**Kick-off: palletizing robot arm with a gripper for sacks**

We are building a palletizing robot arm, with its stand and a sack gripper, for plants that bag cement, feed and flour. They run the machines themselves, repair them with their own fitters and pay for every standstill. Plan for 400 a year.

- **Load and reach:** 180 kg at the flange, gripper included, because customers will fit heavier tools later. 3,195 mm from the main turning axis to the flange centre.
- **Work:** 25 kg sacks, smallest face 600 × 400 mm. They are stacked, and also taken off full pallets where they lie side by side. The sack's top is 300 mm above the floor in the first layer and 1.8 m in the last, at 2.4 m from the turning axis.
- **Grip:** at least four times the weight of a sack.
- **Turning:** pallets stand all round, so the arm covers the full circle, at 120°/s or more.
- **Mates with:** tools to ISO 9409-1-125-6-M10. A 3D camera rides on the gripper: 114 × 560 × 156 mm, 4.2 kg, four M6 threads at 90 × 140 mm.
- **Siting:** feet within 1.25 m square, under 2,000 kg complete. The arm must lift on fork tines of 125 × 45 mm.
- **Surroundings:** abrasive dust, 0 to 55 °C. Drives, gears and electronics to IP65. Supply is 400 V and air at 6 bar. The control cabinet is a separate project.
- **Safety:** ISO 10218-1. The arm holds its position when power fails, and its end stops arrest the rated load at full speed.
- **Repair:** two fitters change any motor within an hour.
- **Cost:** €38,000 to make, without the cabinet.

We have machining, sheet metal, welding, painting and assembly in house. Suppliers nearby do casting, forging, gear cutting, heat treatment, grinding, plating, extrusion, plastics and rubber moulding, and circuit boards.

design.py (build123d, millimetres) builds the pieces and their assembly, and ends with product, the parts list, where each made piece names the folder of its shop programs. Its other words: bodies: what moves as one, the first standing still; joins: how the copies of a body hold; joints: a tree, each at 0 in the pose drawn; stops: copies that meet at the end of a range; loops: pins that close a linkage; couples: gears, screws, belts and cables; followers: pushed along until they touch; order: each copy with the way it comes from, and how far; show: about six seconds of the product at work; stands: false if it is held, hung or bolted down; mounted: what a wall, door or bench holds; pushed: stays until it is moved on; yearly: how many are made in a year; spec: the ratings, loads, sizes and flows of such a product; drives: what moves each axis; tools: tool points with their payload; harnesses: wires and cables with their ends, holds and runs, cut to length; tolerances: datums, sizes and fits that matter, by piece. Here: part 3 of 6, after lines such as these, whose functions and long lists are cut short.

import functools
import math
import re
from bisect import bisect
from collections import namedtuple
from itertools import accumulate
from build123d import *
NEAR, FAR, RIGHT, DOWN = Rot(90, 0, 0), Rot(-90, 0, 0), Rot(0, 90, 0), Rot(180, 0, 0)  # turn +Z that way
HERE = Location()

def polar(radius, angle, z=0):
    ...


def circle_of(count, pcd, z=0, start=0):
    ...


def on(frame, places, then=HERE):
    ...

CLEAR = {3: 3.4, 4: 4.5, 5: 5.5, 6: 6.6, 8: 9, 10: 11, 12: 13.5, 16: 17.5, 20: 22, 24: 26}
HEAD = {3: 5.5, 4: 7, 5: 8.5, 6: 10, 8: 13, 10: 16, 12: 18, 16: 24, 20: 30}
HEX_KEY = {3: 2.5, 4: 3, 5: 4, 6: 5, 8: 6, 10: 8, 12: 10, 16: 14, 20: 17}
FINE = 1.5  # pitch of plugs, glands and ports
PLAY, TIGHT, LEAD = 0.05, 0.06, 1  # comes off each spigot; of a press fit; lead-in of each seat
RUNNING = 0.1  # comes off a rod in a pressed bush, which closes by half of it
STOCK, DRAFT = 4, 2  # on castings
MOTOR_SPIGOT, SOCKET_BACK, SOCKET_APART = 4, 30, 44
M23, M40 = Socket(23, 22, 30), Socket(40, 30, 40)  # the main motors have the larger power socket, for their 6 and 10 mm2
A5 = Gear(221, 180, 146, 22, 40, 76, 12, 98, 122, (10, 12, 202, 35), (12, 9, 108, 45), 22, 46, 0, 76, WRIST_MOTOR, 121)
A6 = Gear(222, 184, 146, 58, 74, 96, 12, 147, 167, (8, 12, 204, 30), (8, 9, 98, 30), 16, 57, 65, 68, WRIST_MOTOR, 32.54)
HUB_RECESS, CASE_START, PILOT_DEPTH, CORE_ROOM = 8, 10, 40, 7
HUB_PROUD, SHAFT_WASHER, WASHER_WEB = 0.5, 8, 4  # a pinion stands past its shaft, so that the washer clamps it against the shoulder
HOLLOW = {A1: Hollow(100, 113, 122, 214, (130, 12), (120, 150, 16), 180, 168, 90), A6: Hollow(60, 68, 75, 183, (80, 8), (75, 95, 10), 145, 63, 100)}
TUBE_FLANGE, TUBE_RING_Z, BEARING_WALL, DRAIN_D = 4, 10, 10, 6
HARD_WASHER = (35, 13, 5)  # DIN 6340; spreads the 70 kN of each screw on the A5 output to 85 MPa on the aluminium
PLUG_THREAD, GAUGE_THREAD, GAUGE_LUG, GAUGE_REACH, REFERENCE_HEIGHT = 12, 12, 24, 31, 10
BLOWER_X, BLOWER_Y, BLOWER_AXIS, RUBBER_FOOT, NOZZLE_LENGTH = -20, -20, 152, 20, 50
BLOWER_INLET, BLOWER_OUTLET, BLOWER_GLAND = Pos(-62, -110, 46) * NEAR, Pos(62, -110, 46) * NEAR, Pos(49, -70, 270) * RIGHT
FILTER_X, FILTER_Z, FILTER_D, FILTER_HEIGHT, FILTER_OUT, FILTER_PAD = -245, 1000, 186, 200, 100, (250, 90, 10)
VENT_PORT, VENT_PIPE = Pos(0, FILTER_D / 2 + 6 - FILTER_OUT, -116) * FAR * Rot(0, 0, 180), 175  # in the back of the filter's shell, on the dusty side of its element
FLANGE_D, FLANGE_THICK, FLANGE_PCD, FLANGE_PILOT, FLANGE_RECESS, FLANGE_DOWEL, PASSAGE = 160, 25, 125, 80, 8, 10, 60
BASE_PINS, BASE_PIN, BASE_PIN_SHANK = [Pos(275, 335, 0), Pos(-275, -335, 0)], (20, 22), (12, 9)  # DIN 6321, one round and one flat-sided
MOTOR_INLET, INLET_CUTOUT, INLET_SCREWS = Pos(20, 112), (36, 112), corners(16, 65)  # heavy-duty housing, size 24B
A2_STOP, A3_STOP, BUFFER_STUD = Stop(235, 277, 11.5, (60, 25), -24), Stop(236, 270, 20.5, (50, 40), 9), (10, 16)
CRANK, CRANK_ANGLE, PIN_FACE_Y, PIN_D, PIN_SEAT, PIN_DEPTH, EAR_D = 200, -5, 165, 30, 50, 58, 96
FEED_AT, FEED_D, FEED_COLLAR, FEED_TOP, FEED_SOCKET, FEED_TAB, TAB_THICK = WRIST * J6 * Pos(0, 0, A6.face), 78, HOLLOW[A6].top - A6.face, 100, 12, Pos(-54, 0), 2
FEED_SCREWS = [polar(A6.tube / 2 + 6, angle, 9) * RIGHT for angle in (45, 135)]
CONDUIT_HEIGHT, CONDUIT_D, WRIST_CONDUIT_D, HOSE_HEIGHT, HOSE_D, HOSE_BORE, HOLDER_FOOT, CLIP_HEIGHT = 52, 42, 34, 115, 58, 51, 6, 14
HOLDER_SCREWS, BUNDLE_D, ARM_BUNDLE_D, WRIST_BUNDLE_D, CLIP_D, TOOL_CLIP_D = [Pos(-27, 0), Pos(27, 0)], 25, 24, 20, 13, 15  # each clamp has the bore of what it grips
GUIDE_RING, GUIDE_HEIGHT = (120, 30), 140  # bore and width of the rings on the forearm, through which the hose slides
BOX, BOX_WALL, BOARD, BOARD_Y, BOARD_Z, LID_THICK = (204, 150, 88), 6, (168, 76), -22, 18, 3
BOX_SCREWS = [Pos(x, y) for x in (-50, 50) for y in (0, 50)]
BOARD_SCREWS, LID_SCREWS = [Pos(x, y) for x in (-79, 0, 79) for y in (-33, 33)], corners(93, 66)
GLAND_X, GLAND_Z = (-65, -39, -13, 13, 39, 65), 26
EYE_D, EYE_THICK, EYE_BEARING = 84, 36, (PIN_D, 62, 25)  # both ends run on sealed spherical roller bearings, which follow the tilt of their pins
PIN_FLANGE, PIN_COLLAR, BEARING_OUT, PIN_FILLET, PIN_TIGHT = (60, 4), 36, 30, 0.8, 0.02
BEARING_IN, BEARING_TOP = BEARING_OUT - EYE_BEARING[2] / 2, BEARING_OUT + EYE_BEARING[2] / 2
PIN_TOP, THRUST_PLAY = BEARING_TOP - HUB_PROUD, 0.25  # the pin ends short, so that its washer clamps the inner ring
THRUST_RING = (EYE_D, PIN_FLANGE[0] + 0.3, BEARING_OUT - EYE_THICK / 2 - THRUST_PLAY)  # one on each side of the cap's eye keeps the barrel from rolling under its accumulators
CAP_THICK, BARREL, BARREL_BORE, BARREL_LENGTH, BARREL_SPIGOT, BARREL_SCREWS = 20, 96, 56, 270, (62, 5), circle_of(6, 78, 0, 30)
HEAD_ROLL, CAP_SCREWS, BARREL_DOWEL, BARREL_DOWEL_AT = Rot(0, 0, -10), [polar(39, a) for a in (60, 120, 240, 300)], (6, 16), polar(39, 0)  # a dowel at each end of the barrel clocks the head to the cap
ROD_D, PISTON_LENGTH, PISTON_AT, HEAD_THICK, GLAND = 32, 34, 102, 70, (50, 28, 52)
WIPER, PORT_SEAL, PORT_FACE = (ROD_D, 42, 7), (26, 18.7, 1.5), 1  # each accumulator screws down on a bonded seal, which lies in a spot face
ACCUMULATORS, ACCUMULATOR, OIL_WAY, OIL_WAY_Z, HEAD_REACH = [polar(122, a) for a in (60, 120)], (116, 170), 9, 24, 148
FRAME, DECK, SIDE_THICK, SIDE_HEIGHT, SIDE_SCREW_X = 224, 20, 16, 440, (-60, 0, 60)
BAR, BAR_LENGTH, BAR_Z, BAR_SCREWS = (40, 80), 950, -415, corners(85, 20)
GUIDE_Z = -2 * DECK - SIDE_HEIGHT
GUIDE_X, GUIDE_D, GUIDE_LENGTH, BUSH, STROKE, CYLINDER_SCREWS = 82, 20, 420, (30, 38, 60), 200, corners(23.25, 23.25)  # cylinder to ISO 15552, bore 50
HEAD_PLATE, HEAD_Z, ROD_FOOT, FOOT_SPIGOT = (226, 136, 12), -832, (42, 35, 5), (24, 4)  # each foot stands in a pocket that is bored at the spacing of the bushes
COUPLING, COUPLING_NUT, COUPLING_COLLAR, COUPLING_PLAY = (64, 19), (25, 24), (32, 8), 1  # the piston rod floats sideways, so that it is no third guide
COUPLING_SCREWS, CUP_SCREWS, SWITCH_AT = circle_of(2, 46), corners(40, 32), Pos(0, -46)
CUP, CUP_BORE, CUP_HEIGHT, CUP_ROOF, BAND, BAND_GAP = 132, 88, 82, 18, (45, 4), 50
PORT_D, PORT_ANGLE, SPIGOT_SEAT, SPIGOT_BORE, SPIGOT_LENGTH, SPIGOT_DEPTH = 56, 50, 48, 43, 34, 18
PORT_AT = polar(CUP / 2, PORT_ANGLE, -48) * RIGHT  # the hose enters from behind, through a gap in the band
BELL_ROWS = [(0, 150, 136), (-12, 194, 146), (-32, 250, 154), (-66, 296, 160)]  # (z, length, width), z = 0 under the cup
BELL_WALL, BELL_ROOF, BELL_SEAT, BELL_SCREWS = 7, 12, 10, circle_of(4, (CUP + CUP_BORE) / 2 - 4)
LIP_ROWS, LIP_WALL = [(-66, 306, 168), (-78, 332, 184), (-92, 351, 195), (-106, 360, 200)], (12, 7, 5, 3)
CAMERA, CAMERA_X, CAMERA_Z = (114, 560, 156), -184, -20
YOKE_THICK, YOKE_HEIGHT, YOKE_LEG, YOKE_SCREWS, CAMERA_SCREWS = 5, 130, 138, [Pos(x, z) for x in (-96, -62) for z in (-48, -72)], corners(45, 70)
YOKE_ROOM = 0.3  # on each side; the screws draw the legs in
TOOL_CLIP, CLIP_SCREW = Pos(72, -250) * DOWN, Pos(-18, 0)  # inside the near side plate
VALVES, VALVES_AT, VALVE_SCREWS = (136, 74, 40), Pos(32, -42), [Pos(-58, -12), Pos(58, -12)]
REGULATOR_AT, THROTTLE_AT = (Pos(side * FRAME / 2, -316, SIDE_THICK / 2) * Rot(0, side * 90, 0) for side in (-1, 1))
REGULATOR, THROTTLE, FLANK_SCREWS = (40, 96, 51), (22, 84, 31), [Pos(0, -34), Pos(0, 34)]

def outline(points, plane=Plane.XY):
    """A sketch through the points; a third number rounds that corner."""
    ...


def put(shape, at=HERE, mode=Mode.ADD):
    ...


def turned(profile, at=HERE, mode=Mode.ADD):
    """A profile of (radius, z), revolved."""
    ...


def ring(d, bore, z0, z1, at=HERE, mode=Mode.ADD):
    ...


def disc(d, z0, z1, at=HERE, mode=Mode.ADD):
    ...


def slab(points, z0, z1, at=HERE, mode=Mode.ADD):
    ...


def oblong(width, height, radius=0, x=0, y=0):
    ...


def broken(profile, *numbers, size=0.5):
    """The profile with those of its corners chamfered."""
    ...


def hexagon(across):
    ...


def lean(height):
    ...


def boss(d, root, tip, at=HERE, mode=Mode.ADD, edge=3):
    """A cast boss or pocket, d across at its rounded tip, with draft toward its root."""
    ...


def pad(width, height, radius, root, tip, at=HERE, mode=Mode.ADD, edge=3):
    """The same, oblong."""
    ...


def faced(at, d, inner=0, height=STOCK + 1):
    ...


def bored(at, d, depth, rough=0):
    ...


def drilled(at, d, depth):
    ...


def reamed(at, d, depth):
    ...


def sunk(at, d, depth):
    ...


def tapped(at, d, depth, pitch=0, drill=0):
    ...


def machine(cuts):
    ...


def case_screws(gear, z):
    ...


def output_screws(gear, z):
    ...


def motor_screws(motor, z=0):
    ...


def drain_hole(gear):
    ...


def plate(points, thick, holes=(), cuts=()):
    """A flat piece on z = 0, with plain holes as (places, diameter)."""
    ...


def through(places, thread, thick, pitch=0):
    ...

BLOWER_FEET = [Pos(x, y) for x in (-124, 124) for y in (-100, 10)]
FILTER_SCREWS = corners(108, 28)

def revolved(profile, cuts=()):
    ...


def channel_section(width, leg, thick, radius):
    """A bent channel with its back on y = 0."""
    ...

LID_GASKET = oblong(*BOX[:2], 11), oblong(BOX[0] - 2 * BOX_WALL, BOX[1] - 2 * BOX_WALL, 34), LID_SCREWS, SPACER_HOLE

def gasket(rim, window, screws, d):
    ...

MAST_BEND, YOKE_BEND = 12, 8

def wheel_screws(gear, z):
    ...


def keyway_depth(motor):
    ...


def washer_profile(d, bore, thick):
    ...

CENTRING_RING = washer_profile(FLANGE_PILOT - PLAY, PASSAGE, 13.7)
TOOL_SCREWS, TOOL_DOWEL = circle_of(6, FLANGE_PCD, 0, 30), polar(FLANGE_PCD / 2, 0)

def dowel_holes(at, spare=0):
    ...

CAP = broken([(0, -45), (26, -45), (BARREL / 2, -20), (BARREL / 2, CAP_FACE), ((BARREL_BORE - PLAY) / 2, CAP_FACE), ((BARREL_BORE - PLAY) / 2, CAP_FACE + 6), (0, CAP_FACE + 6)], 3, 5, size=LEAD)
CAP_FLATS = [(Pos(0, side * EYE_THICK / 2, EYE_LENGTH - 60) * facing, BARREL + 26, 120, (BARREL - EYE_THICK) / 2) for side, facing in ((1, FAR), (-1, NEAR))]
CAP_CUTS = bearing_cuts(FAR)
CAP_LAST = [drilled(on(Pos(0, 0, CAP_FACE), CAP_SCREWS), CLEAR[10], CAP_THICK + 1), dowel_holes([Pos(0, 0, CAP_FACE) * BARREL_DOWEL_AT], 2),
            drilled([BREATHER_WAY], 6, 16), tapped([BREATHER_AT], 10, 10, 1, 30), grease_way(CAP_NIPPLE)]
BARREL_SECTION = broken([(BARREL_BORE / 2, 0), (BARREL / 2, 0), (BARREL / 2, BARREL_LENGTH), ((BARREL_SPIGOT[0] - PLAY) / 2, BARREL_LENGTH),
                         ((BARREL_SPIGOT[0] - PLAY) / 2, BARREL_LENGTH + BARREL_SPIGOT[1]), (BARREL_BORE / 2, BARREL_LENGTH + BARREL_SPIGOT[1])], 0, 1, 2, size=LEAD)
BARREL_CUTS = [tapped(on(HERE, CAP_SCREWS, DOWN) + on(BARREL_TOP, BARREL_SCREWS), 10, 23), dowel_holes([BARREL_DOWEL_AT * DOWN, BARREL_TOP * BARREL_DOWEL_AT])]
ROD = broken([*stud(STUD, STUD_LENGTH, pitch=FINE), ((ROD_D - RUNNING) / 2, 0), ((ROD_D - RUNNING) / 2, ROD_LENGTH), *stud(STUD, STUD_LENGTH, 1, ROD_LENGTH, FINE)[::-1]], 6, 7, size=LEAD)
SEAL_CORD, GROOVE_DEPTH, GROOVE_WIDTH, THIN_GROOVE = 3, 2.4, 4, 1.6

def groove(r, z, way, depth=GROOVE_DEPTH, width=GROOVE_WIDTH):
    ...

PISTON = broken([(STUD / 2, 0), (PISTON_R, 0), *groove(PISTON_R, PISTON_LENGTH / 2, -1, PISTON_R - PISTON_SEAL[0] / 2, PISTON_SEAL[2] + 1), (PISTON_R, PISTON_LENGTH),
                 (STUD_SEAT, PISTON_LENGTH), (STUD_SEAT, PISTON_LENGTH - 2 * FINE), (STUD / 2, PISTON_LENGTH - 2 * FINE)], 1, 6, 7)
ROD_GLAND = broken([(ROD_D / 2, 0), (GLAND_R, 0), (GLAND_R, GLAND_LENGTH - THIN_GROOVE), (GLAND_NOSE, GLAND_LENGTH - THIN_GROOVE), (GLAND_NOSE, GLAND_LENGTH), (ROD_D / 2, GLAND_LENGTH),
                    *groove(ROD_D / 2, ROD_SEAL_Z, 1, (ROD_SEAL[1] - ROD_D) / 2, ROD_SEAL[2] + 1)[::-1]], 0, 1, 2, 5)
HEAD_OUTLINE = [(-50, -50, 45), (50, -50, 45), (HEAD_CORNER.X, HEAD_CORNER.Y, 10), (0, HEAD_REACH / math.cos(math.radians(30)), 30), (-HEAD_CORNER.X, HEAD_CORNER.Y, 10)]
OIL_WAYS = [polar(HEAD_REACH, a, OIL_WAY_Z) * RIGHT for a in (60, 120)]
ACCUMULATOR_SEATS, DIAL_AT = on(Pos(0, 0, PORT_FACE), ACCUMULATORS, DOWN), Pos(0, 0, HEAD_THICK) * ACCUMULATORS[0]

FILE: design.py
HEAD_CUTS = [bored([DOWN], BARREL_SPIGOT[0], BARREL_SPIGOT[1] + 1.6), bored([Pos(0, 0, BARREL_SPIGOT[1] + 1.6) * DOWN], GLAND[0], GLAND[2] - BARREL_SPIGOT[1] - 1.6),
             sunk([Pos(0, 0, HEAD_THICK)], ROD_D + 2, HEAD_THICK - GLAND[2] + 1), bored([Pos(0, 0, HEAD_THICK)], *WIPER[1:]),
             sunk(on(HERE, ACCUMULATORS, DOWN), PORT_SEAL[0] + 1, PORT_FACE), tapped(ACCUMULATOR_SEATS, 18, 15, FINE, OIL_WAY_Z + 4)]
HEAD_LAST = [drilled(on(HERE, BARREL_SCREWS, DOWN), CLEAR[10], HEAD_THICK + 1), drilled(OIL_WAYS, OIL_WAY, HEAD_REACH - 23), tapped(OIL_WAYS, PLUG_THREAD, 13, FINE, 15.5),
             tapped([DIAL_AT], PLUG_THREAD, 13, FINE, HEAD_THICK - OIL_WAY_Z), dowel_holes([BARREL_DOWEL_AT * DOWN], 2)]


def make_balancer_cap():
    """It shuts the dry end of the barrel, and is the anchor's eye as well."""
    with BuildPart() as cap:
        turned(CAP)
        for at, width, depth, height in CAP_FLATS:
            slab(oblong(width, depth), 0, height + 1, at, Mode.SUBTRACT)
        machine(CAP_CUTS + CAP_LAST)
    return cap.part


def make_balancer_barrel():
    return revolved(BARREL_SECTION, BARREL_CUTS)


def make_balancer_rod():
    return revolved(ROD)


def make_balancer_piston():
    return revolved(PISTON)


def make_rod_gland():
    return revolved(ROD_GLAND)


def make_balancer_head():
    return plate(HEAD_OUTLINE, HEAD_THICK, cuts=HEAD_CUTS + HEAD_LAST)


PIN_SEAT_R, PIN_R = (PIN_SEAT + TIGHT) / 2, (PIN_D + PIN_TIGHT) / 2
BALANCER_PIN = [(0, -PIN_DEPTH), (PIN_SEAT_R - LEAD, -PIN_DEPTH), (PIN_SEAT_R, 3 * LEAD - PIN_DEPTH), (PIN_SEAT_R, 0, PIN_FILLET), (PIN_FLANGE[0] / 2, 0), (PIN_FLANGE[0] / 2, PIN_FLANGE[1]),
                (PIN_COLLAR / 2, PIN_FLANGE[1] + (PIN_FLANGE[0] - PIN_COLLAR) / 2), (PIN_COLLAR / 2, BEARING_IN), (PIN_R, BEARING_IN, PIN_FILLET), (PIN_R, PIN_TOP - LEAD), (PIN_R - LEAD, PIN_TOP), (0, PIN_TOP)]
PIN_CUTS = [tapped([Pos(0, 0, PIN_TOP)], 10, 17)]
WASHER_THICK = 6
WASHER_NOSE = 2 * BEARING_OUT - BEARING_TOP  # that of the anchor reaches in through a thrust ring, which it centres and backs
PIN_WASHER = washer_profile(PIN_COLLAR, CLEAR[10], WASHER_THICK)
ANCHOR_WASHER = broken([(CLEAR[10] / 2, 0), (PIN_COLLAR / 2, 0), (PIN_COLLAR / 2, 2), (PIN_FLANGE[0] / 2, WASHER_NOSE - PIN_FLANGE[1]), (PIN_FLANGE[0] / 2, WASHER_NOSE), (EYE_D / 2, WASHER_NOSE),
                        (EYE_D / 2, WASHER_NOSE + SHAFT_WASHER), (CLEAR[10] / 2, WASHER_NOSE + SHAFT_WASHER)], 6)


def make_balancer_pin():
    """A solid pin, shrunk into its casting. At 37 kN it bends by 175 MPa, and its seat, which grips with 70 MPa, stays shut."""
    return revolved(BALANCER_PIN, PIN_CUTS)


def make_anchor_washer():
    return revolved(ANCHOR_WASHER)


def make_thrust_ring():
    return revolved(washer_profile(*THRUST_RING))


def make_pin_washer():
    return revolved(PIN_WASHER)


# ---------------------------------------------------------------- electronics box

GLAND_SEATS = [Pos(x, BOX[1] / 2 - lean(BOX[2] - GLAND_Z), GLAND_Z) * Rot(-90 - DRAFT, 0, 0) for x in GLAND_X]
BOARD_AT = Pos(0, BOARD_Y, BOARD_Z)
BOX_FLOOR = [size - 2 * lean(BOX[2]) for size in BOX[:2]]
BOX_CUTS = [tapped(on(Pos(0, 0, BOX[2]), LID_SCREWS), 5, 13), sunk(on(BOARD_AT * Pos(0, 0, 3), BOARD_SCREWS), 12, 3)]
BOX_LAST = [tapped(on(BOARD_AT, BOARD_SCREWS), 3, 8), drilled(on(HERE, BOX_SCREWS, DOWN), CLEAR[6], BOX_WALL + 1), tapped(GLAND_SEATS, 16, BOX_WALL + 4, FINE)]


def box_room(mode=Mode.SUBTRACT):
    pad(*(size - 2 * BOX_WALL for size in BOX_FLOOR), 24, BOX[2] + STOCK, BOX_WALL, mode=mode)
    boss(9, BOX_WALL - BOARD_Z - 1, 2, on(BOARD_AT, BOARD_SCREWS), Mode.ADD if mode == Mode.SUBTRACT else Mode.SUBTRACT, 1)  # pillars


@functools.cache
def box_casting():
    with BuildPart() as casting:
        pad(*BOX_FLOOR, 8, BOX[2] + STOCK, 0)
        box_room()
    return casting.part


def make_electronics_box():
    with BuildPart() as box:
        add(box_casting())
        split(bisect_by=Plane.XY.offset(BOX[2]), keep=Keep.BOTTOM)
        machine(BOX_CUTS + BOX_LAST)
    return box.part


def make_box_lid():
    return plate(LID_GASKET[0], LID_THICK, [(LID_SCREWS, CLEAR[5])])


def make_lid_gasket():
    return gasket(*LID_GASKET)


def make_resolver_board():
    pegs = [Pos(x + dx, BOARD[1] / 2 - 4.7) for x in GLAND_X for dx in ((-2.4, 2.4) if x < GLAND_X[-1] else (0,))]
    return plate(oblong(*BOARD, 3), 1.6, [(BOARD_SCREWS, 3.2), (pegs, 3)])


# ---------------------------------------------------------------- gripper

SIDE_SCREWS = [Pos(x, side * (FRAME - SIDE_THICK) / 2) for side in (-1, 1) for x in SIDE_SCREW_X]
GUIDES = [Pos(-GUIDE_X, 0), Pos(GUIDE_X, 0)]
DECK_TOP = Pos(0, 0, DECK)
ADAPTER_CUTS = [bored([DECK_TOP], FLANGE_PILOT, 6), sunk([Pos(0, 0, DECK - 6)], PASSAGE, DECK - 5.5), drilled(on(DECK_TOP, TOOL_SCREWS), CLEAR[10], DECK + 0.5),
                drilled(on(DECK_TOP, SIDE_SCREWS), CLEAR[8], DECK + 0.5), reamed([DECK_TOP * TOOL_DOWEL], FLANGE_DOWEL, 10)]
GUIDE_CUTS = [bored([DECK_TOP], 40, DECK + 0.5), bored(on(DECK_TOP, GUIDES), BUSH[0], DECK + 0.5), drilled(on(DECK_TOP, SIDE_SCREWS + CYLINDER_SCREWS), CLEAR[8], DECK + 0.5)]
SIDE_CUTS = [drilled([Pos(0, z, SIDE_THICK) * place for z in (BAR_Z, BAR_Z + BAR[1]) for place in BAR_SCREWS], CLEAR[8], SIDE_THICK + 0.5),  # the crossbar has a second, higher place
             through(YOKE_SCREWS + on(VALVES_AT, VALVE_SCREWS) + [Pos((TOOL_CLIP * CLIP_SCREW).position)], 6, SIDE_THICK)]
SIDE_EDGE_CUTS = [tapped([Pos(x, y, SIDE_THICK / 2) * way for y, way in ((-DECK, FAR), (-DECK - SIDE_HEIGHT, NEAR)) for x in SIDE_SCREW_X], 8, 17.5),
                  tapped(on(REGULATOR_AT, FLANK_SCREWS) + on(THROTTLE_AT, FLANK_SCREWS), 5, 11)]
HEAD_PLATE_HOLES = [([SWITCH_AT], 24)]
FOOT_SEATS, CUP_SEATS = (on(Pos(0, 0, HEAD_PLATE[2]), places) for places in (GUIDES, CUP_SCREWS))
HEAD_PLATE_CUTS = [bored(FOOT_SEATS, FOOT_SPIGOT[0], FOOT_SPIGOT[1] + 0.5), drilled(FOOT_SEATS, CLEAR[10], HEAD_PLATE[2] + 0.5), drilled(CUP_SEATS, CLEAR[8], HEAD_PLATE[2] + 0.5),
                   through(COUPLING_SCREWS, 6, HEAD_PLATE[2])]


def make_adapter_plate():
    return plate(oblong(FRAME, FRAME, 3), DECK, cuts=ADAPTER_CUTS)


def make_guide_plate():
    return plate(oblong(FRAME, FRAME, 3), DECK, cuts=GUIDE_CUTS)


SIDE_OUTLINE = oblong(FRAME, SIDE_HEIGHT, 1, 0, -DECK - SIDE_HEIGHT / 2)


def make_side_plate():
    return plate(SIDE_OUTLINE, SIDE_THICK, cuts=SIDE_CUTS + SIDE_EDGE_CUTS)


def make_head_plate(cuts=HEAD_PLATE_CUTS):
    length, width, thick = HEAD_PLATE
    half = [(length / 2, -26, 14), (length / 2, 26, 14), (34, width / 2, 30), (-34, width / 2, 30)]
    return plate(half + [(-x, -y, r) for x, y, r in half], thick, HEAD_PLATE_HOLES, cuts)


def make_centring_ring():
    return revolved(CENTRING_RING)


T_SLOT = [(-4.1, 1), (-4.1, -4.5), (-10, -4.5), (-10, -7), (-4.5, -12.2), (4.5, -12.2), (10, -7), (10, -4.5), (4.1, -4.5), (4.1, 1)]  # slot 8 of the 40 series


def make_crossbar():
    (width, height), end = BAR, BAR_LENGTH / 2
    slots = [Rot(0, 0, turn) * place for turn in (0, 180) for place in (Pos(0, height / 2), *(Pos(width / 2, y) * Rot(0, 0, -90) for y in (-width / 2, width / 2)))]
    with BuildPart() as bar:
        slab(broken(oblong(width, height), 0, 1, 2, 3, size=2), -end, end)
        slab(T_SLOT, -end, end, slots, Mode.SUBTRACT)
        slab(oblong(28, 14), -end, end, mode=Mode.SUBTRACT)
        slab(hexagon(7), -end, end, [Pos(0, -width / 2), Pos(0, width / 2)], Mode.SUBTRACT)
    return bar.part


GUIDE_ROD = broken([(0, 0), ((GUIDE_D - RUNNING) / 2, 0), ((GUIDE_D - RUNNING) / 2, GUIDE_LENGTH), (0, GUIDE_LENGTH)], 1, 2, size=LEAD)
GUIDE_ROD_CUTS = [tapped([DOWN], 10, 21)]
GUIDE_BUSH = broken([(GUIDE_D / 2, 0), ((BUSH[0] + TIGHT) / 2, 0), ((BUSH[0] + TIGHT) / 2, DECK), (BUSH[1] / 2, DECK), (BUSH[1] / 2, BUSH[2]), (GUIDE_D / 2, BUSH[2])], 0, 1, 4, 5)
FOOT = broken([(CLEAR[10] / 2, -FOOT_SPIGOT[1]), ((FOOT_SPIGOT[0] - PLAY) / 2, -FOOT_SPIGOT[1]), ((FOOT_SPIGOT[0] - PLAY) / 2, 0), (ROD_FOOT[0] / 2, 0), (ROD_FOOT[0] / 2, ROD_FOOT[1]),
               (GUIDE_D / 2, ROD_FOOT[1]), (GUIDE_D / 2, ROD_FOOT[2]), (CLEAR[10] / 2, ROD_FOOT[2])], 1, 4, 5)
SUCTION_HEAD = broken([(CUP / 2, 0), (0, 0), (0, -CUP_ROOF), (CUP_BORE / 2, -CUP_ROOF), (CUP_BORE / 2, -CUP_HEIGHT), (CUP / 2, -CUP_HEIGHT)], 0, 4, 5)
SUCTION_PORT = [bored([PORT_AT], SPIGOT_SEAT, CUP / 2 - 34)]
SUCTION_CUTS = [tapped(CUP_SCREWS, 8, 16), tapped([SWITCH_AT], 10, CUP_ROOF + 3, 1), tapped(on(Pos(0, 0, -CUP_HEIGHT), BELL_SCREWS, DOWN), 6, 12)]
SPIGOT = broken([(SPIGOT_BORE / 2, -SPIGOT_DEPTH), (SPIGOT_SEAT / 2 - PLAY, -SPIGOT_DEPTH), (SPIGOT_SEAT / 2 - PLAY, 0), (HOSE_BORE / 2, 0), (HOSE_BORE / 2, SPIGOT_LENGTH),
                 (SPIGOT_BORE / 2, SPIGOT_LENGTH)], 1, 4, size=LEAD)


def make_guide_rod():
    return revolved(GUIDE_ROD, GUIDE_ROD_CUTS)


def make_guide_bush():
    return revolved(GUIDE_BUSH)


def make_rod_foot():
    return revolved(FOOT)


def make_suction_head():
    return revolved(SUCTION_HEAD, SUCTION_PORT + SUCTION_CUTS)


def make_hose_spigot():
    return revolved(SPIGOT)


def oval(rows):
    """A loft through rows of (z, length, width)."""
    with BuildPart() as body:
        for z, length, width in rows:
            with BuildSketch(Plane.XY.offset(z)):
                SlotOverall(length, width, rotation=90)
        loft()
    return body.part


BELL_MOUTH = CUP_BORE - 12
BELL_CUTS = [faced([HERE], BELL_ROWS[0][1] + 6, BELL_MOUTH - 20), drilled(BELL_SCREWS, CLEAR[6], BELL_ROOF + 1),
             sunk(on(Pos(0, 0, -BELL_ROOF), BELL_SCREWS, DOWN), HEAD[6] + 2, BELL_ROOF - BELL_SEAT)]


def bell_room():
    squeeze = 1 + BELL_ROOF / BELL_ROWS[-1][0]
    with BuildPart() as room:
        add(oval([(z * squeeze - BELL_ROOF, length - 2 * BELL_WALL, width - 2 * BELL_WALL) for z, length, width in BELL_ROWS]))
        turned([(0, -BELL_ROOF), (BELL_MOUTH / 2 + 1, -BELL_ROOF), (BELL_MOUTH / 2, STOCK), (0, STOCK)])
    return room.part


@functools.cache
def bell_casting():
    with BuildPart() as casting:
        add(oval(BELL_ROWS))
        with BuildSketch():
            SlotOverall(*BELL_ROWS[0][1:], rotation=90)
        extrude(amount=STOCK, taper=DRAFT)
        add(bell_room(), mode=Mode.SUBTRACT)
    return casting.part


def make_suction_bell():
    with BuildPart() as bell:
        add(bell_casting())
        machine(BELL_CUTS)
    return bell.part


CAMERA_BACK = Pos(CAMERA_X, 0, CAMERA_Z) * RIGHT


def make_camera_yoke():
    with BuildPart() as yoke:
        slab(channel_section(FRAME + 2 * (YOKE_ROOM + YOKE_THICK), YOKE_LEG, YOKE_THICK, YOKE_BEND), -YOKE_HEIGHT / 2, YOKE_HEIGHT / 2, Pos(CAMERA_X, 0, CAMERA_Z) * Rot(0, 0, -90))
        disc(CLEAR[6], 0, YOKE_THICK, on(CAMERA_BACK, CAMERA_SCREWS), Mode.SUBTRACT)
        disc(CLEAR[6] + 0.4, -FRAME, FRAME, on(NEAR, YOKE_SCREWS), Mode.SUBTRACT)
    return yoke.part


# ---------------------------------------------------------------- bought: standard parts

def make_screw(d, length):
    with BuildPart() as screw:
        turned([(0, -length), (d / 2 - 0.5, -length), (d / 2, 0.5 - length), (d / 2, 0), (HEAD[d] / 2, 0), (HEAD[d] / 2, 0.9 * d), (HEAD[d] / 2 - 0.1 * d, d), (0, d)])
        slab(hexagon(HEX_KEY[d]), 0.45 * d, d, mode=Mode.SUBTRACT)
    return screw.part


def make_plate_screw():
    with BuildPart() as screw:
        turned([(0, -8), (1.5, -8), (2, -7.5), (2, 0), (3.8, 0), (3.8, 0.3), (3.4, 0.9), (1.6, 2.2), (0, 2.2)])
        slab(hexagon(2.5), 0.9, 2.2, mode=Mode.SUBTRACT)
    return screw.part


def make_set_screw():
    with BuildPart() as screw:
        turned(broken([(0, -6), (2.5, -6), (2.5, 0), (0, 0)], 1, size=1.2))
        slab(hexagon(2.5), -2.5, 0, mode=Mode.SUBTRACT)
    return screw.part


def make_base_bolt():
    with BuildPart() as bolt:
        turned(broken([(0, -65), (12, -65), (12, 0), (0, 0)], 1))
        slab(hexagon(36), 0, 15)
    return bolt.part


def make_nut(d, across, height):
    return plate(hexagon(across), height, [([HERE], d)])


def make_ring(d, bore, height):
    return revolved([(bore / 2, 0), (d / 2, 0), (d / 2, height), (bore / 2, height)])


def make_dowel(d, length):
    return revolved(broken([(0, 0), (d / 2, 0), (d / 2, length), (0, length)], 1, 2, size=d / 10))


def make_base_dowel(flat_sided=False):
    """The flat-sided one bears only across the line between the two, which lies along its x."""
    r, height, shank, length = BASE_PIN[0] / 2 - 0.01, BASE_PIN[1], BASE_PIN_SHANK[0] / 2 + 0.01, BASE_PIN_SHANK[1]
    with BuildPart() as pin:
        turned(broken([(0, -length), (shank, -length), (shank, 0), (r, 0), (r, height - 6), (r - 1.6, height), (0, height)], 1, size=LEAD))
        if flat_sided:
            slab([(2.5, -r), (r, -r), (r, r), (2.5, r), (7.5, 0)], 0, height, [HERE, Rot(0, 0, 180)], Mode.SUBTRACT)
    return pin.part


def make_o_ring(bore, cord):
    with BuildPart() as seal:
        Torus((bore + cord) / 2, cord / 2)
    return seal.part


def make_lip_seal(bore, d, width):
    r, outer = bore / 2 - 0.4, d / 2  # the lip is drawn as it is when free
    return revolved([(r, 1), (r + 1.5, 1), (r + 2.5, width - 2), (outer - 2, width - 2), (outer - 2, 0), (outer, 0), (outer, width), (r + 1, width), (r, 2.5)])


def make_u_ring(bore, d, width):
    r, outer, h = bore / 2, d / 2, width / 2  # the lips are drawn as they are when free, and open toward +z
    return revolved([(r, -h), (outer, -h), (outer + 0.4, h), (outer - 1.2, h), ((r + outer) / 2, 0), (r + 1.2, h), (r - 0.4, h)])


def make_lock_nut():
    with BuildPart() as nut:
        add(make_nut(8, 13, 6.8))
        turned([(4, 6.8), (6.1, 6.8), (5.2, 9.2), (4, 9.2)])
    return nut.part


def fitting(thread, depth, across, collar, top):
    """A threaded foot, a hexagon, and what stands on it."""
    with BuildPart() as part:
        turned([(0, -depth), (thread / 2, -depth), (thread / 2, collar), *top])
        slab(hexagon(across), 0, collar)
    return part.part


def make_grease_nipple():
    return fitting(6, 5.5, 7, 3, [(2, 5), (3.2, 7), (2, 9.5), (0, 9.5)])


def make_fill_coupling():
    return fitting(PLUG_THREAD, 10, 17, 8, [(8, 8), (8, 14), (10, 14), (10, 34, 2), (0, 34)])


def make_pressure_gauge():
    return fitting(PLUG_THREAD, 10, 14, 10, [(20, 10, 2), (20, 34), (18, 34), (18, 33), (0, 33)])


def make_relief_valve():
    return fitting(PLUG_THREAD, 10, 17, 8, [(8, 8), (8, 24, 1), (3, 24), (3, 20), (0, 20)])


def make_breather():
    return fitting(10, 7, 13, 5, [(5.5, 5), (4, 17, 1), (0, 17)])


EARTH_COLLAR = 5


def make_earth_stud():
    with BuildPart() as stud:
        add(fitting(8, 12, 13, EARTH_COLLAR, [(4, 16), (0, 16)]))
        slab(hexagon(13), EARTH_COLLAR + 2, 14)
    return stud.part


def make_bearing(bore, d, width):
    r, outer, land = bore / 2, d / 2, (d - bore) / 7
    side = [(r, 0), (r + land, 0), (r + land, 1), (outer - land, 1), (outer - land, 0), (outer, 0)]
    return revolved(side + [(x, width - z) for x, z in side[::-1]])


def make_centre_bearing(gear):
    bore, d, width = HOLLOW[gear].bearing
    return make_bearing(bore, d - 0.04, width)


def make_oil_plug():
    with BuildPart() as plug:
        disc(PLUG_THREAD, -10, 0)
        slab(hexagon(6), -5, 0, mode=Mode.SUBTRACT)
    return plug.part


def make_buffer(stop):
    (d, height), (stud_d, length) = stop.buffer, BUFFER_STUD
    return revolved([(0, -length), (stud_d / 2, -length), (stud_d / 2, 0), (d / 2, 0), (d / 2 - 1, height, 3), (0, height)])


def make_gauge_cartridge():
    with BuildPart() as cartridge:
        turned([(0, -GAUGE_REACH), (2, 2 - GAUGE_REACH), (2, -20), (GAUGE_THREAD / 2, -20), (GAUGE_THREAD / 2, 0), (8, 0), (8, 22, 2), (0, 22)])
        slab(hexagon(16.5), 0, 6)
    return cartridge.part


def make_roller_ring(outer):
    r, outside, half = (size / 2 for size in EYE_BEARING)
    with BuildPart() as race:
        if outer:
            turned(broken([(0, -half), (outside, -half), *groove(outside, 0, -1, 0.8), (outside, half), (0, half)], 1, 6, size=LEAD))
            Sphere(27.53, mode=Mode.SUBTRACT)
        else:
            side = [(r, -half), (r + 4, -half), (r + 4, 1 - half), (outside, 1 - half)]
            turned(broken(side + [(x, -z) for x, z in side[::-1]], 0, 7, size=LEAD))
            Sphere(27.5, mode=Mode.INTERSECT)
    return race.part


# ---------------------------------------------------------------- bought: servo motors

Stations = namedtuple("Stations", "front stack rear brake resolver")


def stations(m):
    """Where bearing, stack, rear bearing, brake and resolver begin."""
    stack = m.flange + m.bearing[2] + 18
    rear = stack + m.stack + 16
    return Stations(m.flange, stack, rear, rear + m.bearing[2], rear + m.bearing[2] + round(0.12 * m.length))


def make_motor_housing(m):
    z, (journal, seat, width) = stations(m), m.bearing
    with BuildPart() as housing:
        for less, z0, z1 in ((0, 0, z.stack - 10), (4, z.stack - 10, z.rear), (0, z.rear, m.length - 10), (14, m.length - 10, m.length)):
            slab(broken(oblong(m.square - less, m.square - less), 0, 1, 2, 3, size=0.2 * m.square), z0, z1)
        slab(oblong(m.square, m.square, 0.2 * m.square), 0, m.flange)
        disc(m.pilot - PLAY, -MOTOR_SPIGOT, 0)
        slab(oblong(60, HEAD[m.screw] + 6, HEAD[m.screw] / 2 + 2, 27 - HEAD[m.screw] / 2), m.flange, m.length, motor_screws(m), Mode.SUBTRACT)  # ways for the key
        slab(oblong(4, m.square / 24), z.stack, z.rear - 10, [Rot(0, 0, a) * Pos(m.square / 2 - 2, k * m.square / 9) for a in (0, 90, 180, 270) for k in range(-2, 3)], Mode.SUBTRACT)  # ribs
        disc(CLEAR[m.screw], 0, m.flange, motor_screws(m), Mode.SUBTRACT)
        ring(m.pilot + 8.6, m.pilot + 3, 0, 1.6, mode=Mode.SUBTRACT)
        turned([(0, -MOTOR_SPIGOT), (journal / 2 + 8, -MOTOR_SPIGOT), (journal / 2 + 8, z.front), (seat / 2, z.front), (seat / 2, z.front + width), (m.stator / 2, z.front + width),
                (m.stator / 2, z.rear), (seat / 2, z.rear), (seat / 2, z.brake), (m.stator / 2, z.brake), (m.stator / 2, m.length - 12), (m.rotor / 2, m.length - 5), (0, m.length - 5)], mode=Mode.SUBTRACT)
    return housing.part


def make_motor_stator(m):
    r, outer = m.rotor / 2 + 1, m.stator / 2
    return revolved([(r, 0), (r + 3, 0), (r + 3, -13, 4), (outer - 4, -13, 4), (outer - 4, 0), (outer, 0), (outer, m.stack), (outer - 4, m.stack),
                     (outer - 4, m.stack + 13, 4), (r + 3, m.stack + 13, 4), (r + 3, m.stack), (r, m.stack)])


def key_length(m):
    return {32: 40, 24: 28}[m.shaft]


def key_seat(m):
    return Pos(m.shaft / 2 + 3 - m.key_height, 0, -(m.shaft_length + MOTOR_SPIGOT) / 2) * RIGHT


def make_key(m):
    with BuildPart() as key:
        with BuildSketch():
            SlotOverall(key_length(m), m.key)
        extrude(amount=m.key_height)
    return key.part


def make_motor_rotor(m):
    z, r = stations(m), m.bearing[0] / 2 - 0.02
    with BuildPart() as rotor:
        turned([(0, -m.shaft_length), (m.shaft / 2 - 1, -m.shaft_length), (m.shaft / 2 - 0.01, 1 - m.shaft_length), (m.shaft / 2 - 0.01, -MOTOR_SPIGOT), (r, -MOTOR_SPIGOT),
                (r, z.stack - 17.9), (r + 3, z.stack - 17.9), (r + 3, z.stack), (m.rotor / 2, z.stack), (m.rotor / 2, z.stack + m.stack), (r + 3, z.stack + m.stack),
                (r + 3, z.rear - 0.1), (r, z.rear - 0.1), (r, z.resolver - 1), (9, z.resolver - 1), (9, z.resolver + 18), (0, z.resolver + 18)])
        put(make_key(m), key_seat(m), Mode.SUBTRACT)
        disc(m.end_screw, -m.shaft_length, 25 - m.shaft_length, mode=Mode.SUBTRACT)
    return rotor.part


def make_motor_brake(m):
    r, outer, height = m.bearing[0] / 2 + 0.5, m.stator / 2 - 8, stations(m).resolver - stations(m).brake
    return revolved([(r, 0), (outer, 0), (outer, 4), (outer - 8, 4), (outer - 8, 9), (outer, 9), (outer, height), (r, height)])


def make_motor_resolver():
    return make_ring(52, 19, 18)


def make_motor_socket(size=M23):
    with BuildPart() as socket:
        slab(oblong(size.thread + 5, size.thread + 5, 4), 0, 4)
        turned([(0, 0), (size.thread / 2 + 0.5, 0), (size.thread / 2 + 0.5, size.out + size.thread / 2 + 2.5, 8), (0, size.out + size.thread / 2 + 2.5)])
        disc(size.thread, 0, size.reach, Pos(0, 0, size.out) * RIGHT)
    return socket.part


# ---------------------------------------------------------------- bought: cycloidal reducers

Inside = namedtuple("Inside", "bore low high bearing crank post sun centre")
THROW = 1.5


def inside(gear):
    """Bore of the case, where the discs begin and end, width of the main bearings, and diameters of crank, post, sun gear and centre hole."""
    sun = (gear.tube or gear.motor.shaft) + 16
    return Inside(gear.hub + round(0.55 * (gear.pilot - gear.hub)), round(0.37 * gear.top), round(0.77 * gear.top), round(0.14 * gear.top),
                  round(0.11 * gear.hub), round(0.18 * gear.hub), sun, HOLLOW[gear].seat if gear.tube else sun + 8)


def make_reducer_case(gear):
    r, bore = (gear.pilot - PLAY) / 2, inside(gear).bore / 2
    with BuildPart() as case:
        turned(broken([(bore, CASE_START), (r, CASE_START), (r, gear.under), (gear.od / 2, gear.under), (gear.od / 2, gear.seat), (r, gear.seat), *groove(r, gear.seat + 8, -1),
                       (r, gear.top), (bore, gear.top)], 1, 3, 10, size=1.5))
        disc(CLEAR[gear.case_screws[0]], 0, gear.seat, case_screws(gear, 0), Mode.SUBTRACT)
        if gear is A5:
            machine([drilled([polar(85.5, 0, CASE_START) * DOWN], 4, 0.5)])  # the notch that the gauge feels for
    return case.part


def output_grip(gear):
    return gear.wall + HARD_WASHER[2] * (gear is A5)


def output_depth(gear):
    return gear.out_screws[3] - output_grip(gear) + 4


def make_reducer_carrier(gear):
    n = inside(gear)
    with BuildPart() as carrier:
        turned(broken([(n.centre / 2, 0), ((gear.hub - PLAY) / 2, 0), ((gear.hub - PLAY) / 2, n.low), (n.centre / 2, n.low)], 0, 1))
        disc(n.post, n.low, n.high, circle_of(3, 2 * gear.crank, 0, 60))
        ring(gear.hub - PLAY, HOLLOW[gear].bearing[1] - 6 if gear.tube else n.centre + 10, n.high, gear.top)
        disc(n.crank, n.low - 4, gear.top, circle_of(3, 2 * gear.crank), Mode.SUBTRACT)
        disc(gear.out_screws[0], 0, output_depth(gear), output_screws(gear, 0), Mode.SUBTRACT)
        if gear.tube:
            _, d, width = HOLLOW[gear].bearing
            machine([bored([Pos(0, 0, gear.top)], d, width), sunk([DOWN], HOLLOW[gear].flange + 1, TUBE_FLANGE), bored([Pos(0, 0, TUBE_FLANGE) * DOWN], n.centre, 2 * LEAD)])
            disc(DRAIN_D, 0, n.low, drain_hole(gear), Mode.SUBTRACT)
            disc(DRAIN_D + 6, 0, THIN_GROOVE, drain_hole(gear), Mode.SUBTRACT)
        else:
            ring(n.centre + 15.6, n.centre + 10, 0, 1.6, mode=Mode.SUBTRACT)
    return carrier.part


def make_reducer_disc(gear):
    n = inside(gear)
    thick = (n.high - n.low) / 2 - 0.6
    with BuildPart() as wheel:
        ring(n.bore - 2 * THROW - 1, n.centre + (20 if gear.tube else 8), 0, thick)
        disc(n.crank + 6, 0, thick, circle_of(3, 2 * gear.crank), Mode.SUBTRACT)
        disc(n.post + 2 * THROW + 1, 0, thick, circle_of(3, 2 * gear.crank, 0, 60), Mode.SUBTRACT)
    return wheel.part


def make_reducer_crank(gear):
    n = inside(gear)
    middle = (n.low + n.high) / 2
    with BuildPart() as crank:
        disc(n.crank, n.low - 4, gear.top + 4)
        disc(n.crank + 6, n.low, middle, Pos(THROW, 0))
        disc(n.crank + 6, middle, n.high, Pos(-THROW, 0))
        disc(2 * gear.crank - n.sun - 0.6, gear.top + 4, gear.top + 4 + gear.spur)
    return crank.part


def wheel_height(gear):
    return gear.face - gear.motor.shaft_length


def make_input_gear(gear):
    """On the motor's shaft, or round the guard tube where the reducer is hollow."""
    m, sun = gear.motor, inside(gear).sun
    with BuildPart() as pinion:
        if gear.tube:
            r, hub, top = gear.tube / 2, gear.top + gear.spur + 5, wheel_height(gear)
            (bore, _, width), upper = HOLLOW[gear].bearing, HOLLOW[gear].bearing_z
            journal, spigot = bore / 2 + 0.01, r + 7 - PLAY / 2
            turned(broken([(r + 1, gear.top - width), (journal, gear.top - width), (journal, gear.top), (sun / 2, gear.top), (sun / 2, hub), (r + 22, hub), (r + 22, top),
                           (spigot, top), (spigot, upper), (journal, upper), (journal, upper + width), (r + 1, upper + width)], 1, 8, 10))
            disc(6, hub, top, wheel_screws(gear, 0), Mode.SUBTRACT)
        else:
            ring(sun, CLEAR[m.end_screw], -m.shaft_length - 6, -MOTOR_SPIGOT - 1)
            disc(m.shaft, -m.shaft_length, 0, mode=Mode.SUBTRACT)
            slab(oblong(keyway_depth(m), m.key, 0, keyway_depth(m) / 2), -m.shaft_length, 0, mode=Mode.SUBTRACT)
    return pinion.part

# ---------------------------------------------------------------- bought: holders, sockets, vacuum and air

def make_holder(bore, height):
    with BuildPart() as holder:
        add(plate(oblong(72, 28, 8), HOLDER_FOOT, [(HOLDER_SCREWS, CLEAR[6])]))
        slab(oblong(22, 24, 4), 0, height)
        slab(oblong(22, 12, 2), height, height + bore / 2 + 12)
        disc(bore + 10, -13, 13, Pos(0, 0, height) * RIGHT)
        disc(bore, -14, 14, Pos(0, 0, height) * RIGHT, Mode.SUBTRACT)
    return holder.part


def make_hose_guide():
    """A ring with two bell mouths, in which the hose slides and turns."""
    bore, width = GUIDE_RING
    with BuildPart() as guide:
        add(plate(oblong(72, 28, 8), HOLDER_FOOT, [(HOLDER_SCREWS, CLEAR[6])]))
        slab(oblong(26, 16, 7), 0, GUIDE_HEIGHT - bore / 2 - 10)
        turned([(bore / 2, -width / 2, 13), (bore / 2 + 14, -width / 2), (bore / 2 + 14, width / 2), (bore / 2, width / 2, 13)], Pos(0, 0, GUIDE_HEIGHT) * RIGHT)
    return guide.part


def make_conduit_end(conduit, bore):
    """Its wide half grips the end of the conduit, and its narrow half the cables that come out of it."""
    axis = Pos(0, 0, CONDUIT_HEIGHT) * RIGHT
    with BuildPart() as holder:
        add(make_holder(conduit, CONDUIT_HEIGHT))
        ring(conduit + 10, conduit, 13, 20, axis)
        ring(conduit + 10, bore, -21, -7, axis)
    return holder.part


def make_cable_clip(bore=CLIP_D):
    with BuildPart() as clip:
        add(plate(oblong(30, 16, 3, -12), 6, [([CLIP_SCREW], CLEAR[6])]))
        disc(bore + 6, -8, 8, Pos(0, 0, CLIP_HEIGHT) * FAR)
        disc(bore, -9, 9, Pos(0, 0, CLIP_HEIGHT) * FAR, Mode.SUBTRACT)
    return clip.part


def make_gland():
    with BuildPart() as gland:
        turned([(0, -8), (8, -8), (8, 0), (7.6, 0), (7.6, 5.5), (10.6, 5.5), (10.6, 19), (7.6, 25), (0, 25)])
        slab(hexagon(19), 0, 3.5)
        disc(7, -8, 25, mode=Mode.SUBTRACT)
    return gland.part


INLET_HEIGHT, INLET_BACK, INSERT, HOOD, HOOD_GLAND = 28, 18, (34, 106), (43, 120, 72), Pos(0, -24, 46) * Rot(50, 0, 0)


def make_motor_inlet():
    with BuildPart() as inlet:
        add(plate(oblong(45, 140, 4), 4, [(INLET_SCREWS, CLEAR[4])]))
        slab(oblong(*HOOD[:2], 5), 0, INLET_HEIGHT)
        slab(oblong(*INSERT, 3), -INLET_BACK, INLET_HEIGHT + 12)
    return inlet.part


def make_motor_plug():
    with BuildPart() as hood:
        slab(oblong(*HOOD[:2], 5), 0, HOOD[2])
        fillet(hood.edges().group_by(Axis.Z)[-1], 4)
        slab(hexagon(34), 0, HOOD[2], HOOD_GLAND)
        slab(oblong(*INSERT, 3), 0, 12, mode=Mode.SUBTRACT)
    return hood.part


def make_round_inlet(thread, d):
    with BuildPart() as inlet:
        disc(thread, -INLET_BACK, 0)
        slab(hexagon(thread + 6), 0, 5)
        disc(d, 5, INLET_HEIGHT)
    return inlet.part


def make_rubber_foot():
    with BuildPart() as foot:
        turned([(0, -20), (4, -20), (4, 0), (20, 0), (20, 3), (17, RUBBER_FOOT / 2), (20, RUBBER_FOOT - 3), (20, RUBBER_FOOT), (4, RUBBER_FOOT), (4, 8), (0, 8)])
    return foot.part


def make_blower():
    axis = Pos(0, 0, BLOWER_AXIS) * NEAR
    with BuildPart() as blower:
        add(plate(oblong(280, 150, 15, 0, -45), 8, [(BLOWER_FEET, CLEAR[8])]))
        turned([(0, -150), (44, -150, 10), (52, -166, 8), (144, -166, 58), (144, -106), (150, -106), (150, -94), (144, -94), (144, -34, 58), (78, -34), (78, 140),
                (90, 140), (90, 215, 28), (56, 215), (56, 211), (0, 211)], axis)
        slab(oblong(20, 4, 0, 79), -20, 135, [axis * Rot(0, 0, a) for a in range(-15, 196, 15)])  # fins
        slab([(84, -170), (148, -170, 60), (148, -30, 60), (84, -30)], -2, 2, [axis * Rot(0, 0, a) * NEAR for a in range(-24, 205, 12)])  # ribs of the side channel
        slab(oblong(116, 4), 210, 214, [axis * Rot(0, 0, a) for a in range(0, 180, 30)])  # grille of the fan
        disc(84, -160, 0, [BLOWER_INLET, BLOWER_OUTLET])  # silencers
        disc(PORT_D, -60, 0, [BLOWER_INLET, BLOWER_OUTLET], Mode.SUBTRACT)
        pad(96, 96, 12, BLOWER_AXIS, BLOWER_AXIS + 146, Pos(0, BLOWER_GLAND.position.Y), edge=8)  # terminal box
        put(fitting(20, 5, 24, 5, [(11, 5), (11, 20), (8, 26), (0, 26)]), BLOWER_GLAND)
    return blower.part


VENT_SOCKET = Pos(-32, 0, VENT_PIPE + 100) * Rot(0, -90, 0)


def make_vent_valve():
    """It opens the suction line to the room ahead of the filter, and the sack drops while the blower runs on filtered air."""
    r, body, coil = PORT_D / 2, VENT_PIPE + 75, VENT_PIPE + 120
    with BuildPart() as valve:
        turned([(25, -18), (r, -18), (r, VENT_PIPE), (44, VENT_PIPE, 6), (44, body, 6), (32, body), (32, coil, 5), (0, coil), (0, body - 10), (25, body - 10)])
        disc(30, 0, 50, on(HERE, circle_of(4, 0, body - 30, 45), RIGHT), Mode.SUBTRACT)
        disc(12, -4, 12, VENT_SOCKET)
    return valve.part


def make_hose_nozzle():
    with BuildPart() as nozzle:
        disc(PORT_D, -18, 0)
        slab(hexagon(70), 0, 10)
        disc(HOSE_BORE, 0, NOZZLE_LENGTH)
        disc(SPIGOT_BORE, -18, NOZZLE_LENGTH, mode=Mode.SUBTRACT)
    return nozzle.part


def make_hose_clip():
    """z = 0 at the end of the spigot."""
    with BuildPart() as clip:
        ring(HOSE_D, HOSE_BORE, -28, 0)
        ring(HOSE_D + 3, HOSE_BORE, -20, -8)
        disc(12, -13, 13, Pos(0, HOSE_D / 2 + 5, -14) * RIGHT)
    return clip.part


FILTER_SPIGOT, FILTER_BEND, FILTER_NECK = 35, (60, 45), Pos(0, -FILTER_OUT, 45) * Rot(0, 0, -116)
FILTER_TOP, FILTER_SIDE = FILTER_NECK * Pos(FILTER_BEND[0], 0) * Rot(0, FILTER_BEND[1], 0) * Pos(-FILTER_BEND[0], 0), Pos(FILTER_D / 2, -FILTER_OUT, -45) * RIGHT


def make_filter():
    r, axis = FILTER_D / 2, Pos(0, -FILTER_OUT, 45 - FILTER_HEIGHT)
    with BuildPart() as can:
        put(plate(oblong(FILTER_PAD[0] - 6, FILTER_PAD[1] - 8, 6), 4, [(FILTER_SCREWS, CLEAR[8])]), NEAR)
        slab(oblong(90, 70), 0, 25, NEAR)
        turned([(0, -50), (r - 6, -50, 30), (r - 6, -8), (r + 3, -8), (r + 3, 4), (r, 4), (r, FILTER_HEIGHT, 12), (0, FILTER_HEIGHT)], axis)
        disc(PORT_D + 10, -14, 0, VENT_PORT)
        disc(PORT_D, -24, 0, VENT_PORT, Mode.SUBTRACT)
        slab(oblong(14, 18, 2, r), -20, 30, [axis * Rot(0, 0, a) for a in (-30, -120, 170)])  # catches of the bowl
        with BuildSketch(mode=Mode.PRIVATE) as pipe:
            Circle(HOSE_D / 2)
            Circle(SPIGOT_BORE / 2, mode=Mode.SUBTRACT)
        put(revolve(pipe.sketch, Axis((FILTER_BEND[0], 0, 0), (0, 1, 0)), FILTER_BEND[1], mode=Mode.PRIVATE), FILTER_NECK)
        ring(HOSE_BORE, SPIGOT_BORE, 0, FILTER_SPIGOT, FILTER_TOP)
        ring(HOSE_BORE, SPIGOT_BORE, -10, FILTER_SPIGOT, FILTER_SIDE)
    return can.part


CYLINDER_LENGTH = STROKE + 106
CYLINDER_PORTS = [Pos(42, -16, 16) * Rot(24, 0, 0) * Pos(0, 0, 10), Pos(32, -16, CYLINDER_LENGTH - 16) * RIGHT]


def make_lift_cylinder():
    with BuildPart() as cylinder:
        for size, z0, z1 in ((64, 0, 32), (60, 32, CYLINDER_LENGTH - 32), (64, CYLINDER_LENGTH - 32, CYLINDER_LENGTH)):
            slab(oblong(size, size, 6), z0, z1)
        disc(40 - 2 * PLAY, -DECK - 4, 0)
        slab(oblong(22, 16, 3, -3), -18, -2, CYLINDER_PORTS[0])  # elbow in the front cap
        disc(14, -4, 12, CYLINDER_PORTS)
        disc(50, 38, CYLINDER_LENGTH - 38, mode=Mode.SUBTRACT)
        disc(20, -DECK - 4, 38, mode=Mode.SUBTRACT)
        disc(8, 0, 18, CYLINDER_SCREWS, Mode.SUBTRACT)
    return cylinder.part


LIFT_THREAD = 32
LIFT_SHOULDER = HEAD_Z + HEAD_PLATE[2] + 3 + LIFT_THREAD - GUIDE_Z - DECK


def make_lift_piston():
    return revolved([(0, LIFT_SHOULDER - LIFT_THREAD), (8, LIFT_SHOULDER - LIFT_THREAD), (8, LIFT_SHOULDER), (10 - PLAY, LIFT_SHOULDER), (10 - PLAY, 38), (25 - PLAY, 38), (25 - PLAY, 68), (0, 68)])


def make_rod_coupling():
    (d, height), neck, room = COUPLING, COUPLING_NUT[0] / 2 + COUPLING_PLAY, COUPLING_COLLAR[0] / 2 + COUPLING_PLAY
    return revolved(broken([(room, 0), (d / 2, 0), (d / 2, height), (neck, height), (neck, COUPLING_COLLAR[1] + RUNNING), (room, COUPLING_COLLAR[1] + RUNNING)], 1, 2),
                    [drilled(on(Pos(0, 0, height), COUPLING_SCREWS), CLEAR[6], height + 1)])


def make_coupling_nut():
    with BuildPart() as nut:
        disc(COUPLING_COLLAR[0], 0, COUPLING_COLLAR[1])
        disc(COUPLING_NUT[0], 0, COUPLING[1])
        slab(hexagon(21), COUPLING[1], COUPLING_NUT[1])
        disc(16, 0, COUPLING_NUT[1], mode=Mode.SUBTRACT)
    return nut.part


def make_slot_nut():
    with BuildPart() as nut:
        slab([(-3.9, -1), (-3.9, -4.5), (-8, -4.5), (-8, -7), (-4.5, -11), (4.5, -11), (8, -7), (8, -4.5), (3.9, -4.5), (3.9, -1)], -11, 11, Location(Plane.YZ))
        disc(8, -12, 0, mode=Mode.SUBTRACT)
    return nut.part


def make_suction_lip():
    with BuildPart() as lip:
        add(oval(LIP_ROWS))
        add(oval([(z, length - 2 * wall, width - 2 * wall) for (z, length, width), wall in zip(LIP_ROWS, LIP_WALL)]), mode=Mode.SUBTRACT)
    return lip.part


def make_bumper_band():
    with BuildPart() as band:
        with BuildSketch(Plane.XZ.rotated((0, 0, PORT_ANGLE + BAND_GAP / 2))):
            add(outline(oblong(BAND[1], BAND[0], 0, (CUP + BAND[1]) / 2, BAND[0] / 2)))
        revolve(axis=Axis.Z, revolution_arc=360 - BAND_GAP)
    return band.part


SWITCH_HEIGHT = 62


def make_vacuum_switch():
    top = SWITCH_HEIGHT
    with BuildPart() as switch:
        turned([(0, -12), (5, -12), (5, 0), (10, 0), (10, 24), (11.5, 24), (11.5, top - 10, 2), (5, top - 10), (5, top), (0, top)])
        slab(hexagon(22), 16, 24)
    return switch.part


CAMERA_SOCKET = Pos(0, 190, -30) * RIGHT


def make_camera():
    depth, length, height = CAMERA
    with BuildPart() as camera:
        slab(oblong(depth, height, 8, -depth / 2), -length / 2, length / 2, NEAR)
        slab(oblong(depth - 30, 90, 10, -depth / 2), -height / 2, 3 - height / 2, [Pos(0, y) for y in (-215, 0, 215)], Mode.SUBTRACT)  # windows
        disc(44, -height / 2, 10 - height / 2, [Pos(-depth / 2, y) for y in (-215, 0, 215)], Mode.SUBTRACT)
        disc(6, -14, 0, on(RIGHT, CAMERA_SCREWS), Mode.SUBTRACT)
        disc(14, 0, 12, CAMERA_SOCKET)
    return camera.part


VALVE_PORTS = {name: Pos(x, -VALVES[1] / 2 - 10, VALVES[2] / 2 + 2) * NEAR for name, x in (("switch", -55), ("bus", -12), ("air", 12), ("down", 34), ("up", 54))}


def make_valve_terminal():
    with BuildPart() as valves:
        add(plate(oblong(*VALVES[:2], 4), VALVES[2] - 10, [(VALVE_SCREWS, CLEAR[6])]))
        slab(oblong(20, VALVES[1] - 4, 2), 0, VALVES[2], [Pos(x, 0) for x in (-33, -11, 11, 33)])
        disc(12, -12, 0, list(VALVE_PORTS.values()))
    return valves.part


PUSH_IN = 16
REGULATOR_PORTS = [Pos(-21, y) * DOWN for y in (24, -24)]
THROTTLE_PORTS = [Pos(0, y, THROTTLE[2] + 7) * Rot(angle, 0, 0) for y, angle in ((9, -50), (-18, -15))]


def push_in(at):
    """A push-in fitting for 6 mm hose, with its release ring."""
    turned([(0, 0), (6, 0), (6, PUSH_IN - 4), (4.5, PUSH_IN - 4), (4.5, PUSH_IN - 2), (6, PUSH_IN - 2), (6, PUSH_IN), (0, PUSH_IN)], at)


def make_regulator():
    width, height, thick = REGULATOR
    middle = Pos((SIDE_THICK - width) / 2, 0, thick)
    with BuildPart() as regulator:
        add(plate(oblong(width, height, 4, middle.position.X), thick, [(FLANK_SCREWS, CLEAR[5])]))
        slab(hexagon(19), 0, 5, middle)
        turned([(0, 0), (5, 0), (5, 14), (9, 14), (9, 28, 2), (0, 28)], middle)  # knob
        push_in(REGULATOR_PORTS)
    return regulator.part


def make_flow_control():
    width, height, thick = THROTTLE
    with BuildPart() as valve:
        add(plate(oblong(width, height, 4), thick, [(FLANK_SCREWS, CLEAR[5])]))
        for port in THROTTLE_PORTS:
            slab(hexagon(14), thick, thick + 3, Pos(0, port.position.Y))
            with Locations(port):
                Sphere(6.5)
        push_in(THROTTLE_PORTS)
        turned([(0, 0), (3, 0), (3, 8), (7, 8), (7, 16, 1), (0, 16)], Pos(-width / 2, 0, thick / 2) * Rot(0, -90, 0))  # needle
    return valve.part


def spindle(play):
    return [(20 + play, 30 - play), (26 + play, 30 - play), (26 + play, FEED_TOP - 8 + play), (0, FEED_TOP - 8 + play)]


def make_feedthrough_rotor():
    bore, r = (A6.tube + PLAY) / 2, FEED_D / 2
    return revolved(broken([(0, FEED_COLLAR), (bore, FEED_COLLAR), (bore, 3), (r, 3), (r, FEED_COLLAR + 5), (20, FEED_COLLAR + 5), *spindle(0)], 2),
                    [sunk(on(HERE, FEED_SCREWS, Pos(0, 0, 1)), 5, 9)])
